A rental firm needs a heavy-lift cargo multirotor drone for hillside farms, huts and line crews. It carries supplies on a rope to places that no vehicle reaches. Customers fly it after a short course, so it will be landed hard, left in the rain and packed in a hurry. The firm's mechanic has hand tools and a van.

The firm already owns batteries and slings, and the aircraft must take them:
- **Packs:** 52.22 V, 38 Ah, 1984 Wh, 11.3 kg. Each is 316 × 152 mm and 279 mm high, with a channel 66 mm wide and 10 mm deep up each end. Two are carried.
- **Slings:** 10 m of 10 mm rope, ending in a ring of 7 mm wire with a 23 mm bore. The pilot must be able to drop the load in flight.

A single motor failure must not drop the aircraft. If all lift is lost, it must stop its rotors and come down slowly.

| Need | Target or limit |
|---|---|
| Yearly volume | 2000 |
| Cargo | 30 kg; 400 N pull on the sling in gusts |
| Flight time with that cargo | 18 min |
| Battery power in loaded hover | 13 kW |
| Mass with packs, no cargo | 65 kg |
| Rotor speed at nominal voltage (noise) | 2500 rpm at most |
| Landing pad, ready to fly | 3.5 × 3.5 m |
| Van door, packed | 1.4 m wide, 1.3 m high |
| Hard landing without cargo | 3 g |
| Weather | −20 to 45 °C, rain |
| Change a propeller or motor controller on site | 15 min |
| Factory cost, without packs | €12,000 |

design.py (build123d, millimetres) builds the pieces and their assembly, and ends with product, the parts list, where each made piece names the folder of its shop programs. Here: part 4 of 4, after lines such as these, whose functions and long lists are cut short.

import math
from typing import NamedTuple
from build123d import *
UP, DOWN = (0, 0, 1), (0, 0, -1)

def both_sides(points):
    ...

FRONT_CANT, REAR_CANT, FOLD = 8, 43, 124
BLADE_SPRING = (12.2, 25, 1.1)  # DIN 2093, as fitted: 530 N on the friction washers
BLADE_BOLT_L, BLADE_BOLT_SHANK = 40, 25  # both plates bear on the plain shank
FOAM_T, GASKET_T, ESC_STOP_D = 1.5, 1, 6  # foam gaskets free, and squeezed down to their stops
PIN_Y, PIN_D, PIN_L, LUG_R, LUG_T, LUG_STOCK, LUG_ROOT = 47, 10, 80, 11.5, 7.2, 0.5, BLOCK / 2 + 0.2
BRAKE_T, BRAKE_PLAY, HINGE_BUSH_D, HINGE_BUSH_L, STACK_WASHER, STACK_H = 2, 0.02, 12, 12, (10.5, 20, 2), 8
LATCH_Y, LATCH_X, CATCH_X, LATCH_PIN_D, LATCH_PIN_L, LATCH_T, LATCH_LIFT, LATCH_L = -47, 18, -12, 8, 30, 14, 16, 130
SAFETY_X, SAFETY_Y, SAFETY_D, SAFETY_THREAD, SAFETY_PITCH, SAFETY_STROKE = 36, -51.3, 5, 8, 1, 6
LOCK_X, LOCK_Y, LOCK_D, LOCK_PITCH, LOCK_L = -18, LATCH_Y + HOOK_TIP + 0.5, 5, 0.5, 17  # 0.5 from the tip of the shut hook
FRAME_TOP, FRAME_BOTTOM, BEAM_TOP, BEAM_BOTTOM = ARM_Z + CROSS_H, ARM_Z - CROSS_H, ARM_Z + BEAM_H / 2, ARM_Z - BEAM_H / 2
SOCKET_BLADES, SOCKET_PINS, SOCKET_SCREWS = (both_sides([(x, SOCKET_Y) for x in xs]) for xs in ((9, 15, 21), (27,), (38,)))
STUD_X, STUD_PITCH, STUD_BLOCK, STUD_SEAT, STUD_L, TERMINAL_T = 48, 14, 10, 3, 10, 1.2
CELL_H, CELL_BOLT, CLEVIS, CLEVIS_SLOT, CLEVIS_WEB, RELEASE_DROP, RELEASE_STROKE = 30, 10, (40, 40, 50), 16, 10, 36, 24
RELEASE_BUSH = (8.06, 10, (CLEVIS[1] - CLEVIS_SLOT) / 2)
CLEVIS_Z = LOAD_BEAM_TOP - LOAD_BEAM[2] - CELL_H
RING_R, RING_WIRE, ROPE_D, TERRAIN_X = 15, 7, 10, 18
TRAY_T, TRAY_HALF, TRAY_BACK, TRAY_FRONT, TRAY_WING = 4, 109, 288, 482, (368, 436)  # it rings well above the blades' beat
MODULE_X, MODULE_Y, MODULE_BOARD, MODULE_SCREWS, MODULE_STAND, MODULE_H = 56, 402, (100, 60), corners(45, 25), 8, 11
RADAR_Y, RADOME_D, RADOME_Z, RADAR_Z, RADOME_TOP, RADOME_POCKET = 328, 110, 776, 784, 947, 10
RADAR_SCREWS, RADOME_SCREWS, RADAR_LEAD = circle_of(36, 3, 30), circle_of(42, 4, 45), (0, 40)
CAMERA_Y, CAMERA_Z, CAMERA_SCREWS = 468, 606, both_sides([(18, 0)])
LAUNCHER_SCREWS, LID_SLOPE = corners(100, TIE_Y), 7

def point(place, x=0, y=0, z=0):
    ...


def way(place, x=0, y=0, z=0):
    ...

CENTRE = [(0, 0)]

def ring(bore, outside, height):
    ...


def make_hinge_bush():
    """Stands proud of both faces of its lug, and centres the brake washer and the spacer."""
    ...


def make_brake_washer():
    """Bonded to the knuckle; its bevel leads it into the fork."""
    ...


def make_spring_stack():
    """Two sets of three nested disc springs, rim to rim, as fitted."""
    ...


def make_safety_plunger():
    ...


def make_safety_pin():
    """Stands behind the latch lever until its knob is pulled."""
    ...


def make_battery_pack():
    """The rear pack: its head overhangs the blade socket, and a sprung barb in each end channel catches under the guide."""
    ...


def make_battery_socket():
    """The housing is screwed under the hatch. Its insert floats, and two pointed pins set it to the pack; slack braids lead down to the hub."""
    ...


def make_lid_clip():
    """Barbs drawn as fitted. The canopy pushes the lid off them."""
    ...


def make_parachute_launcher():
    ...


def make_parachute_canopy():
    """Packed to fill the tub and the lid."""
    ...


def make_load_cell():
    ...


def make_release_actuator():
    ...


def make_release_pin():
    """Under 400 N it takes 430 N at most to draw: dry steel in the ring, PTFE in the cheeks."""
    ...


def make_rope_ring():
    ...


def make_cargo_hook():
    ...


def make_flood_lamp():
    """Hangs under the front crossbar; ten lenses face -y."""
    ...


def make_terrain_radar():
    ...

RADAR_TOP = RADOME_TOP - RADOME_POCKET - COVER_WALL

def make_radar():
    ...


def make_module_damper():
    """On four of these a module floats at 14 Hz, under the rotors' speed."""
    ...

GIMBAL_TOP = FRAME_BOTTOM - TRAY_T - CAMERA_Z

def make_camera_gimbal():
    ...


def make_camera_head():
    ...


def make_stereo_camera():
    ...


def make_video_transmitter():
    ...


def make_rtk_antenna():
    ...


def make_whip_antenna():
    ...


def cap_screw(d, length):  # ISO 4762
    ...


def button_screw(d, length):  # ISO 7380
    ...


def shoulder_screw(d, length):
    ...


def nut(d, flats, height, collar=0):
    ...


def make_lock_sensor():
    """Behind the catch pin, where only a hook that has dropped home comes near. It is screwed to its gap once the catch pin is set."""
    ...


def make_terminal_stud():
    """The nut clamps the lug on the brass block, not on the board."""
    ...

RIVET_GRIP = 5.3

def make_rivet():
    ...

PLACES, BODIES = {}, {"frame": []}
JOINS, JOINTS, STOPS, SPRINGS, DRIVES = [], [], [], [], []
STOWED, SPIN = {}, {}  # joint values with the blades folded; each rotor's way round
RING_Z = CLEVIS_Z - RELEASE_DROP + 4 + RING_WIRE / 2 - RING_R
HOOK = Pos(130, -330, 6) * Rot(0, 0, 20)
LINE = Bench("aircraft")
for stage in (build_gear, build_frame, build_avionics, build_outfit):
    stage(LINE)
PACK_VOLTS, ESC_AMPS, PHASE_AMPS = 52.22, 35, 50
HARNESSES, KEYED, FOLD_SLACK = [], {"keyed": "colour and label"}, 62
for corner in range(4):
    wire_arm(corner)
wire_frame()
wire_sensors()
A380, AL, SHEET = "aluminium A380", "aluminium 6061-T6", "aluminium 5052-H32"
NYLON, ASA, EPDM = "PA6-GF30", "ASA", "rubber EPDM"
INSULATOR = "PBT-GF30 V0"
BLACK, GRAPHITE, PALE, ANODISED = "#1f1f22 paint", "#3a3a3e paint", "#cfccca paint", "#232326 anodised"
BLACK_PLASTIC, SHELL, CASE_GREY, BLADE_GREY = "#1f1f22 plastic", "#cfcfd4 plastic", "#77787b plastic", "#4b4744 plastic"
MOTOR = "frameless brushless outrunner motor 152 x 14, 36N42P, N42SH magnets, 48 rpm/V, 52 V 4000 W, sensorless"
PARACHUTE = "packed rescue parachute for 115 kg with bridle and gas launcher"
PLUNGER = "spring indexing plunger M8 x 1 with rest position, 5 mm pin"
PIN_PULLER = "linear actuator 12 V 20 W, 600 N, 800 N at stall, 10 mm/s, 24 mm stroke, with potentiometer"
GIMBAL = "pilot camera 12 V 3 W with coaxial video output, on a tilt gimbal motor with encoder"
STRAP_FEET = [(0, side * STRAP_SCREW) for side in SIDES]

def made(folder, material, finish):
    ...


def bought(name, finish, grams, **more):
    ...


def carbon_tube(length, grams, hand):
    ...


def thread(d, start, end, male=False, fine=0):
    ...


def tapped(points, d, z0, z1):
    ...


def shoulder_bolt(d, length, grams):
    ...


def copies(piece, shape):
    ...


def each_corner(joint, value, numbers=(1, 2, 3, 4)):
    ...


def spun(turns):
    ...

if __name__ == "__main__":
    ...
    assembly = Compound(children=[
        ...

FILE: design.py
        *copies("Hinge bush", make_hinge_bush()),  # Hinge bush
        *copies("Hinge brake washer", make_brake_washer()),  # Hinge brake washer
        *copies("Hinge spring stack", make_spring_stack()),  # Hinge spring stack
        *copies("Safety plunger", make_safety_plunger()),  # Safety plunger
        *copies("Safety pin", make_safety_pin()),  # Safety pin
        *copies("Terminal stud", make_terminal_stud()),  # Terminal stud
        *copies("Blade spring washer", ring(*BLADE_SPRING)),  # Blade spring washer
        *copies("Hinge bolt", shoulder_screw(PIN_D, PIN_L)),  # Hinge bolt
        *copies("Latch bolt", shoulder_screw(LATCH_PIN_D, LATCH_PIN_L)),  # Latch bolt
        *copies("Battery pack", make_battery_pack()),  # Battery pack
        *copies("Battery socket", make_battery_socket()),  # Battery socket
        *copies("Parachute launcher", make_parachute_launcher()),  # Parachute launcher
        *copies("Parachute canopy", make_parachute_canopy()),  # Parachute canopy
        *copies("Load cell", make_load_cell()),  # Load cell
        *copies("Release actuator", make_release_actuator()),  # Release actuator
        *copies("Release pin", make_release_pin()),  # Release pin
        *copies("Release bush", ring(*RELEASE_BUSH)),  # Release bush
        *copies("Rope ring", make_rope_ring()),  # Rope ring
        *copies("Cargo hook", make_cargo_hook()),  # Cargo hook
        *copies("Flood lamp", make_flood_lamp()),  # Flood lamp
        *copies("Terrain radar", make_terrain_radar()),  # Terrain radar
        *copies("Obstacle radar", make_radar()),  # Obstacle radar
        *copies("Camera gimbal", make_camera_gimbal()),  # Camera gimbal
        *copies("Camera head", make_camera_head()),  # Camera head
        *copies("Stereo camera", make_stereo_camera()),  # Stereo camera
        *copies("Video transmitter", make_video_transmitter()),  # Video transmitter
        *copies("Module damper", make_module_damper()),  # Module damper
        *copies("Lock sensor", make_lock_sensor()),  # Lock sensor
        *copies("RTK antenna", make_rtk_antenna()),  # RTK antenna
        *copies("Whip antenna", make_whip_antenna()),  # Whip antenna
        *copies("Frame bolt with thread lock", cap_screw(6, 95)),  # Frame bolt with thread lock
        *copies("Root bolt with thread lock", cap_screw(6, 55)),  # Root bolt with thread lock
        *copies("Load cell bolt with thread lock", cap_screw(6, 75)),  # Load cell bolt with thread lock
        *copies("Motor screw with thread lock", cap_screw(6, 16)),  # Motor screw with thread lock
        *copies("Leg bolt", cap_screw(5, 55)),  # Leg bolt
        *copies("Mount screw with thread lock", cap_screw(5, 20)),  # Mount screw with thread lock
        *copies("Hub screw with thread lock", cap_screw(5, 16)),  # Hub screw with thread lock
        *copies("Frame screw with thread lock", cap_screw(5, 12)),  # Frame screw with thread lock
        *copies("Launcher screw with nylon lock patch", cap_screw(5, 12)),  # Launcher screw with nylon lock patch
        *copies("Tee screw with thread lock", cap_screw(4, 16)),  # Tee screw with thread lock
        *copies("Blade bolt", button_screw(8, BLADE_BOLT_L)),  # Blade bolt
        *copies("Clevis screw with thread lock", button_screw(8, 20)),  # Clevis screw with thread lock
        *copies("Cover screw with nylon lock patch", button_screw(4, 10)),  # Cover screw with nylon lock patch
        *copies("Beam screw with nylon lock patch", button_screw(4, 8)),  # Beam screw with nylon lock patch
        *copies("Cooling cover screw", button_screw(3, 20)),  # Cooling cover screw
        *copies("Case screw", button_screw(3, 16)),  # Case screw
        *copies("Small screw", button_screw(3, 8)),  # Small screw
        *copies("Board screw", button_screw(3, 6)),  # Board screw
        *copies("Lid clip", make_lid_clip()),  # Lid clip
        *copies("Lock nut M8", nut(8, 13, 6.8, 2.4)),  # Lock nut M8
        *copies("Lock nut M6", nut(6, 10, 5.2, 1.8)),  # Lock nut M6
        *copies("Lock nut M5", nut(5, 8, 4.7, 1.5)),  # Lock nut M5
        *copies("Antenna nut", nut(10, 16, 5)),  # Antenna nut
        *copies("Hinge washer", ring(8.4, 16, 1.6)),  # Hinge washer
        *copies("Stack washer", ring(*STACK_WASHER)),  # Stack washer
        *copies("Tube rivet", make_rivet()),  # Tube rivet
    ])

    product = {
        "name": "Heavy-lift cargo multirotor drone",
        "yearly": 2000,
        # Every screw and nut without a nylon insert or patch is set with thread lock
        "pieces": {
            "Crossmember base": made("crossmember_base", A380, BLACK),
            "Crossmember top": made("crossmember_top", A380, BLACK),
            "Hub hatch": made("hub_hatch", SHEET, ANODISED),
            "Hatch gasket": made("hatch_gasket", "foam", "black rubber"),
            "Terminal comb": made("terminal_comb", INSULATOR, BLACK_PLASTIC),
            "Side beam": made("side_beam", AL, ANODISED),
            "Cross tie": made("cross_tie", AL, ANODISED),
            "Battery guide A": made("battery_guide_a", NYLON, BLACK_PLASTIC),
            "Battery guide B": made("battery_guide_b", NYLON, BLACK_PLASTIC),
            "Leg bracket": made("leg_bracket", A380, BLACK),
            "Skid": made("skid", AL, BLACK),
            "Side rail": made("side_rail", AL, BLACK),
            "Front crossbar": made("front_crossbar", AL, BLACK),
            "Rear crossbar": made("rear_crossbar", AL, BLACK),
            "Tee half A": made("tee_half_a", A380, BLACK),
            "Tee half B": made("tee_half_b", A380, BLACK),
            "Foot": made("foot", EPDM, "#77736c rubber"),
            "Load beam": made("load_beam", AL, ANODISED),
            "Tube strap": made("tube_strap", AL, ANODISED),
            "Bolt sleeve": made("bolt_sleeve", AL, ANODISED),
            "Sling clevis": made("sling_clevis", AL, ANODISED),
            "Hinge fork": made("hinge_fork", A380, BLACK),
            "Hinge knuckle": made("hinge_knuckle", A380, BLACK),
            "Hinge spacer": made("hinge_spacer", AL, ANODISED),
            "Latch lever": made("latch_lever", AL, ANODISED),
            "Catch pin": made("catch_pin", "stainless steel 420", "stainless steel"),
            "Latch spring": made("latch_spring", "stainless steel 304", "stainless steel"),
            "Motor mount half": made("mount_half", A380, BLACK),
            "Lead grommet": made("lead_grommet", EPDM, "black rubber"),
            "Tube plug": made("tube_plug", EPDM, "black rubber"),
            "Tube seal": made("tube_seal", EPDM, "black rubber"),
            "Mount gasket": made("mount_gasket", "foam", "black rubber"),
            "ESC case": made("esc_case", A380, GRAPHITE),
            "ESC gasket": made("esc_gasket", "foam", "black rubber"),
            "Thermal pad": made("thermal_pad", "silicone", "#8fa3b8 rubber"),
            "Stator carrier": made("stator_carrier", A380, PALE),
            "Rotor bell": made("rotor_bell", A380, PALE),
            "Cooling cover": made("cooling_cover", NYLON, "#c4c2c0 plastic"),
            "Bearing cover": made("bearing_cover", A380, BLACK),
            "Motor shaft": made("motor_shaft", "stainless steel 420", "stainless steel"),
            "Bearing spacer": made("bearing_spacer", AL, "aluminium"),
            "Hub plate": made("hub_plate", AL, ANODISED),
            "Top plate": made("top_plate", AL, ANODISED),
            "Pivot bush": made("pivot_bush", "stainless steel 304", "stainless steel"),
            "Blade CCW": made("blade_ccw", NYLON, BLADE_GREY),
            "Blade CW": made("blade_cw", NYLON, BLADE_GREY),
            "Blade cover CCW": made("blade_cover_ccw", NYLON, BLADE_GREY),
            "Blade cover CW": made("blade_cover_cw", NYLON, BLADE_GREY),
            "Nose hood": made("nose_hood", ASA, SHELL),
            "Nose chin": made("nose_chin", ASA, SHELL),
            "Tail hood": made("tail_hood", ASA, SHELL),
            "Tail chin": made("tail_chin", ASA, SHELL),
            "Radar pedestal": made("radar_pedestal", NYLON, BLACK_PLASTIC),
            "Radome": made("radome", ASA, "#8b8b90 plastic"),
            "Radome seal": made("radome_seal", EPDM, "#bcbcc2 rubber"),
            "Antenna post": made("antenna_post", ASA, SHELL),
            "Antenna saddle": made("antenna_saddle", ASA, BLACK_PLASTIC),
            "Parachute tub": made("parachute_tub", ASA, CASE_GREY),
            "Parachute lid": made("parachute_lid", ASA, CASE_GREY),
            "Avionics tray": made("avionics_tray", SHEET, ANODISED),
            "Module case": made("module_case", A380, GRAPHITE),
            "ESC board": made("esc_board", "FR4", "green"),
            "Power hub board": made("hub_board", "FR4", "green"),
            "Flight control board": made("flight_control_board", "FR4", "green"),
            "Payload board": made("payload_board", "FR4", "green"),
            "Radio board": made("radio_board", "FR4", "green"),
            "Parachute board": made("parachute_board", "FR4", "green"),
            "Inner tube M1": carbon_tube(263, 148, "M1"),
            "Inner tube M2": carbon_tube(263, 148, "M2"),
            "Inner tube M3": carbon_tube(263, 148, "M3"),
            "Inner tube M4": carbon_tube(263, 148, "M4"),
            "Outer tube M1": carbon_tube(303, 171, "M1"),
            "Outer tube M2": carbon_tube(303, 171, "M2"),
            "Outer tube M3": carbon_tube(303, 171, "M3"),
            "Outer tube M4": carbon_tube(303, 171, "M4"),
            "Motor stator": bought(MOTOR, "copper", 720),
            "Motor magnet ring": bought(MOTOR, "nickel", 260),
            "Bearing outer ring": {"bought": "BEARING 6003"},
            "Bearing inner ring": {"bought": "BEARING 6003"},
            "Wave washer": bought("nested wave spring washer 17.3 x 22.5, 4 mm free height, 320 N at 2.5 mm", "stainless steel", 2),
            "Circlip": bought("circlip DIN 471 17 x 1", "stainless steel", 1, flexible=True),
            "Friction washer": made("friction_washer", "acetal (POM)", "white plastic"),
            "Hinge bush": bought("PTFE-lined bronze bush 10 x 12 x 12", "bronze", 3.5),
            "Hinge brake washer": bought("sintered bronze friction washer 12 x 23 x 2, friction 0.3", "bronze", 4),
            "Hinge spring stack": bought("stack of disc spring washers DIN 2093 23 x 10.2 x 1.25, 2 sets of 3, 8.8 mm free height", "blackened steel", 20),
            "Safety plunger": bought(PLUNGER, "stainless steel", 4, threads=[thread(SAFETY_THREAD, (0, 0, 0), (0, 0, -6), True, SAFETY_PITCH)]),
            "Safety pin": bought(PLUNGER, BLACK_PLASTIC, 5),
            "Terminal stud": bought("solder-in power terminal with M5 stud, tinned brass, 85 A", "nickel", 4.5, threads=[thread(5, (0, 0, STUD_SEAT), (0, 0, STUD_SEAT + STUD_L), True)]),
            "Blade spring washer": bought("disc spring washer DIN 2093 25 x 12.2 x 0.7, 1.6 mm free height", "stainless steel", 2),
            "Hinge bolt": shoulder_bolt(PIN_D, PIN_L, 64),
            "Latch bolt": shoulder_bolt(LATCH_PIN_D, LATCH_PIN_L, 19),
            "Battery pack": bought("lithium battery pack 14S 52.22 V 38 Ah 1984 Wh with protection BMS, fuse, main switch, heater, thermistor, CAN and stop input", "#85827e plastic", 11300),
            "Battery socket": bought("floating battery blade connector 60 V 300 A with guide pins, 4 signal contacts and braided tails", "black plastic", 130,
                                     threads=tapped(SOCKET_SCREWS, 4, FRAME_TOP + GASKET_T, FRAME_TOP - 9)),
            "Parachute launcher": bought(PARACHUTE, "aluminium", 600, threads=tapped(LAUNCHER_SCREWS, 5, 0, 10)),
            "Parachute canopy": bought(PARACHUTE, "#e06a28 fabric", 1700),
            "Load cell": bought("tension load cell 200 kg, 2 mV/V", GRAPHITE, 150, threads=tapped(CENTRE, 8, 0, 14) + tapped(both_sides([(CELL_BOLT, 0)]), 6, CELL_H, CELL_H - 13)),
            "Release actuator": bought(PIN_PULLER, BLACK_PLASTIC, 210),
            "Release pin": bought(PIN_PULLER, "stainless steel", 18, material="stainless steel 420"),
            "Release bush": bought("PTFE-lined bronze bush 8 x 10 x 12", "bronze", 3),
            "Rope ring": bought("forged ring 7 x 23, 500 kg", "stainless steel", 28, material="stainless steel 316"),
            "Cargo hook": bought("eye hook with keeper, 500 kg", "zinc steel", 190),
            "Flood lamp": bought("LED flood lamp 12 V 10 W", BLACK, 180, threads=tapped(STRAP_FEET, 5, 0, -10)),
            "Terrain radar": bought("terrain radar module 12 V 2 W, CAN", BLACK_PLASTIC, 80, threads=tapped(STRAP_FEET, 5, 0, -10)),
            "Obstacle radar": bought("phased-array radar module 12 V 12 W, CAN", GRAPHITE, 400,
                                     threads=tapped(RADAR_SCREWS, 4, RADAR_Z, RADAR_Z + 10) + tapped(RADOME_SCREWS, 3, RADAR_TOP, RADAR_TOP - 8)),
            "Camera gimbal": bought(GIMBAL, CASE_GREY, 55, threads=tapped(CAMERA_SCREWS, 3, GIMBAL_TOP, GIMBAL_TOP - 8)),
            "Camera head": bought(GIMBAL, BLACK_PLASTIC, 40),
            "Stereo camera": bought("stereo vision module 12 V 3 W, CAN", BLACK_PLASTIC, 60, threads=tapped(CAMERA_SCREWS, 3, 0, -8)),
            "Video transmitter": bought("digital HD video transmitter 5.8 GHz, 25 Mbit/s, 12 V 6 W, CAN, with built-in antennas", GRAPHITE, 70, threads=tapped(CAMERA_SCREWS, 3, 0, -8)),
            "Module damper": bought("silicone gel vibration mount 7 x 8, M3 stud and socket, 0.25 N/mm", "#8fa3b8 plastic", 1,
                                    threads=[thread(3, (0, 0, 0), (0, 0, -TRAY_T), True), *tapped(CENTRE, 3, MODULE_STAND, MODULE_STAND - 4)]),
            "Lock sensor": bought("inductive proximity sensor M5 x 17, range 1.5 mm on all metals, 10 to 30 V, NPN", "stainless steel", 2,
                                  threads=[thread(LOCK_D, (0, 0, 0), (0, 0, LOCK_L), True, LOCK_PITCH)]),
            "RTK antenna": bought("helical GNSS antenna, M10 stud", SHELL, 20, threads=[thread(10, (0, 0, 0), (0, 0, -10), True)]),
            "Whip antenna": bought("whip antenna 915 MHz", BLACK_PLASTIC, 8),
            "Frame bolt with thread lock": {"bought": "ISO4762 M6x95"},
            "Root bolt with thread lock": {"bought": "ISO4762 M6x55"},
            "Load cell bolt with thread lock": {"bought": "ISO4762 M6x75"},
            "Motor screw with thread lock": {"bought": "ISO4762 M6x16"},
            "Leg bolt": {"bought": "ISO4762 M5x55"},
            "Mount screw with thread lock": {"bought": "ISO4762 M5x20"},
            "Hub screw with thread lock": {"bought": "ISO4762 M5x16"},
            "Frame screw with thread lock": {"bought": "ISO4762 M5x12"},
            "Launcher screw with nylon lock patch": {"bought": "ISO4762 M5x12"},
            "Tee screw with thread lock": {"bought": "ISO4762 M4x16"},
            "Blade bolt": bought(f"button head bolt M8 x {BLADE_BOLT_L}, 10.9, with {BLADE_BOLT_SHANK} mm of plain shank", "blackened steel", 18,
                                 threads=[thread(8, (0, 0, -BLADE_BOLT_SHANK), (0, 0, -BLADE_BOLT_L), True)]),
            "Clevis screw with thread lock": {"bought": "ISO7380 M8x20"},
            "Cover screw with nylon lock patch": {"bought": "ISO7380 M4x10"},
            "Beam screw with nylon lock patch": {"bought": "ISO7380 M4x8"},
            "Cooling cover screw": {"bought": "ISO7380 M3x20"},
            "Case screw": {"bought": "ISO7380 M3x16"},
            "Small screw": {"bought": "ISO7380 M3x8"},
            "Board screw": {"bought": "ISO7380 M3x6"},
            "Lid clip": bought("barbed nylon push clip for a 3 mm hole, 30 N pull-out", BLACK_PLASTIC, 0.1, material="PA6"),
            "Lock nut M8": {"bought": "ISO7040 M8"},
            "Lock nut M6": {"bought": "ISO7040 M6"},
            "Lock nut M5": {"bought": "ISO7040 M5"},
            "Antenna nut": {"bought": "ISO4035 M10"},
            "Hinge washer": {"bought": "ISO7089 M8"},
            "Stack washer": {"bought": "ISO7089 M10"},
            "Tube rivet": {"bought": f"RIVET 4x{RIVET_GRIP}"},
        },
        "bodies": BODIES,
        "joins": JOINS,
        "joints": JOINTS,
        "stops": STOPS,
        "springs": SPRINGS,
        "drives": DRIVES,
        "harnesses": HARNESSES,
        # The rope is drawn as far as the floor; it is 10 m long
        "cables": [{"d": ROPE_D, "finish": "#f0855a fabric",
                    "through": [["frame", [0, 0, RING_Z - RING_R], DOWN], ["frame", [14, -14, 110], [0.1, -0.2, -1]],
                                ["frame", [56, -130, 7], way(HOOK, y=-1)], ["frame", point(HOOK, y=13), way(HOOK, y=-1)]]}],
        "order": LINE.steps,
        "tools": [{"on": "Sling clevis-1", "at": [0, 0, CLEVIS_Z - RELEASE_DROP], "payload_kg": 30}],
        "carries": [{"on": ["Sling clevis-1"], "newtons": 400}],
        "balances": True,
        # with the blades spread; as drawn it weighs 75 kg with its wires
        "spec": {"size": [3085, 2800, RADOME_TOP], "grams": 65000, "volts": PACK_VOLTS, "watts": 13000, "run_hours": 0.3, "use": "outdoor", "celsius": [-20, 45], "rpm": 2500,
                 "hot": {"Battery pack-1": 60, "Battery pack-2": 60}},
        "show": [
            {"move": spun(3), "seconds": 1.2, "steady": True},
            {"move": {**spun(7), "camera tilt": 90}, "light": True, "seconds": 1.2, "steady": True},
            {"move": {**spun(10), "release": RELEASE_STROKE}, "seconds": 1, "steady": True},
            {"move": {**{rotor: angle + STOWED[rotor] for rotor, angle in spun(11).items()}, "camera tilt": 0, "release": 0, **each_corner("safety pin", SAFETY_STROKE)}, "seconds": 0.8},
            {"move": {**{joint: angle for joint, angle in STOWED.items() if joint not in SPIN}, **each_corner("latch", LATCH_LIFT)}, "seconds": 1},
            {"move": each_corner("arm", FOLD, (1, 2)), "seconds": 1},
            {"move": each_corner("arm", FOLD, (3, 4)), "seconds": 1},
        ],
    }
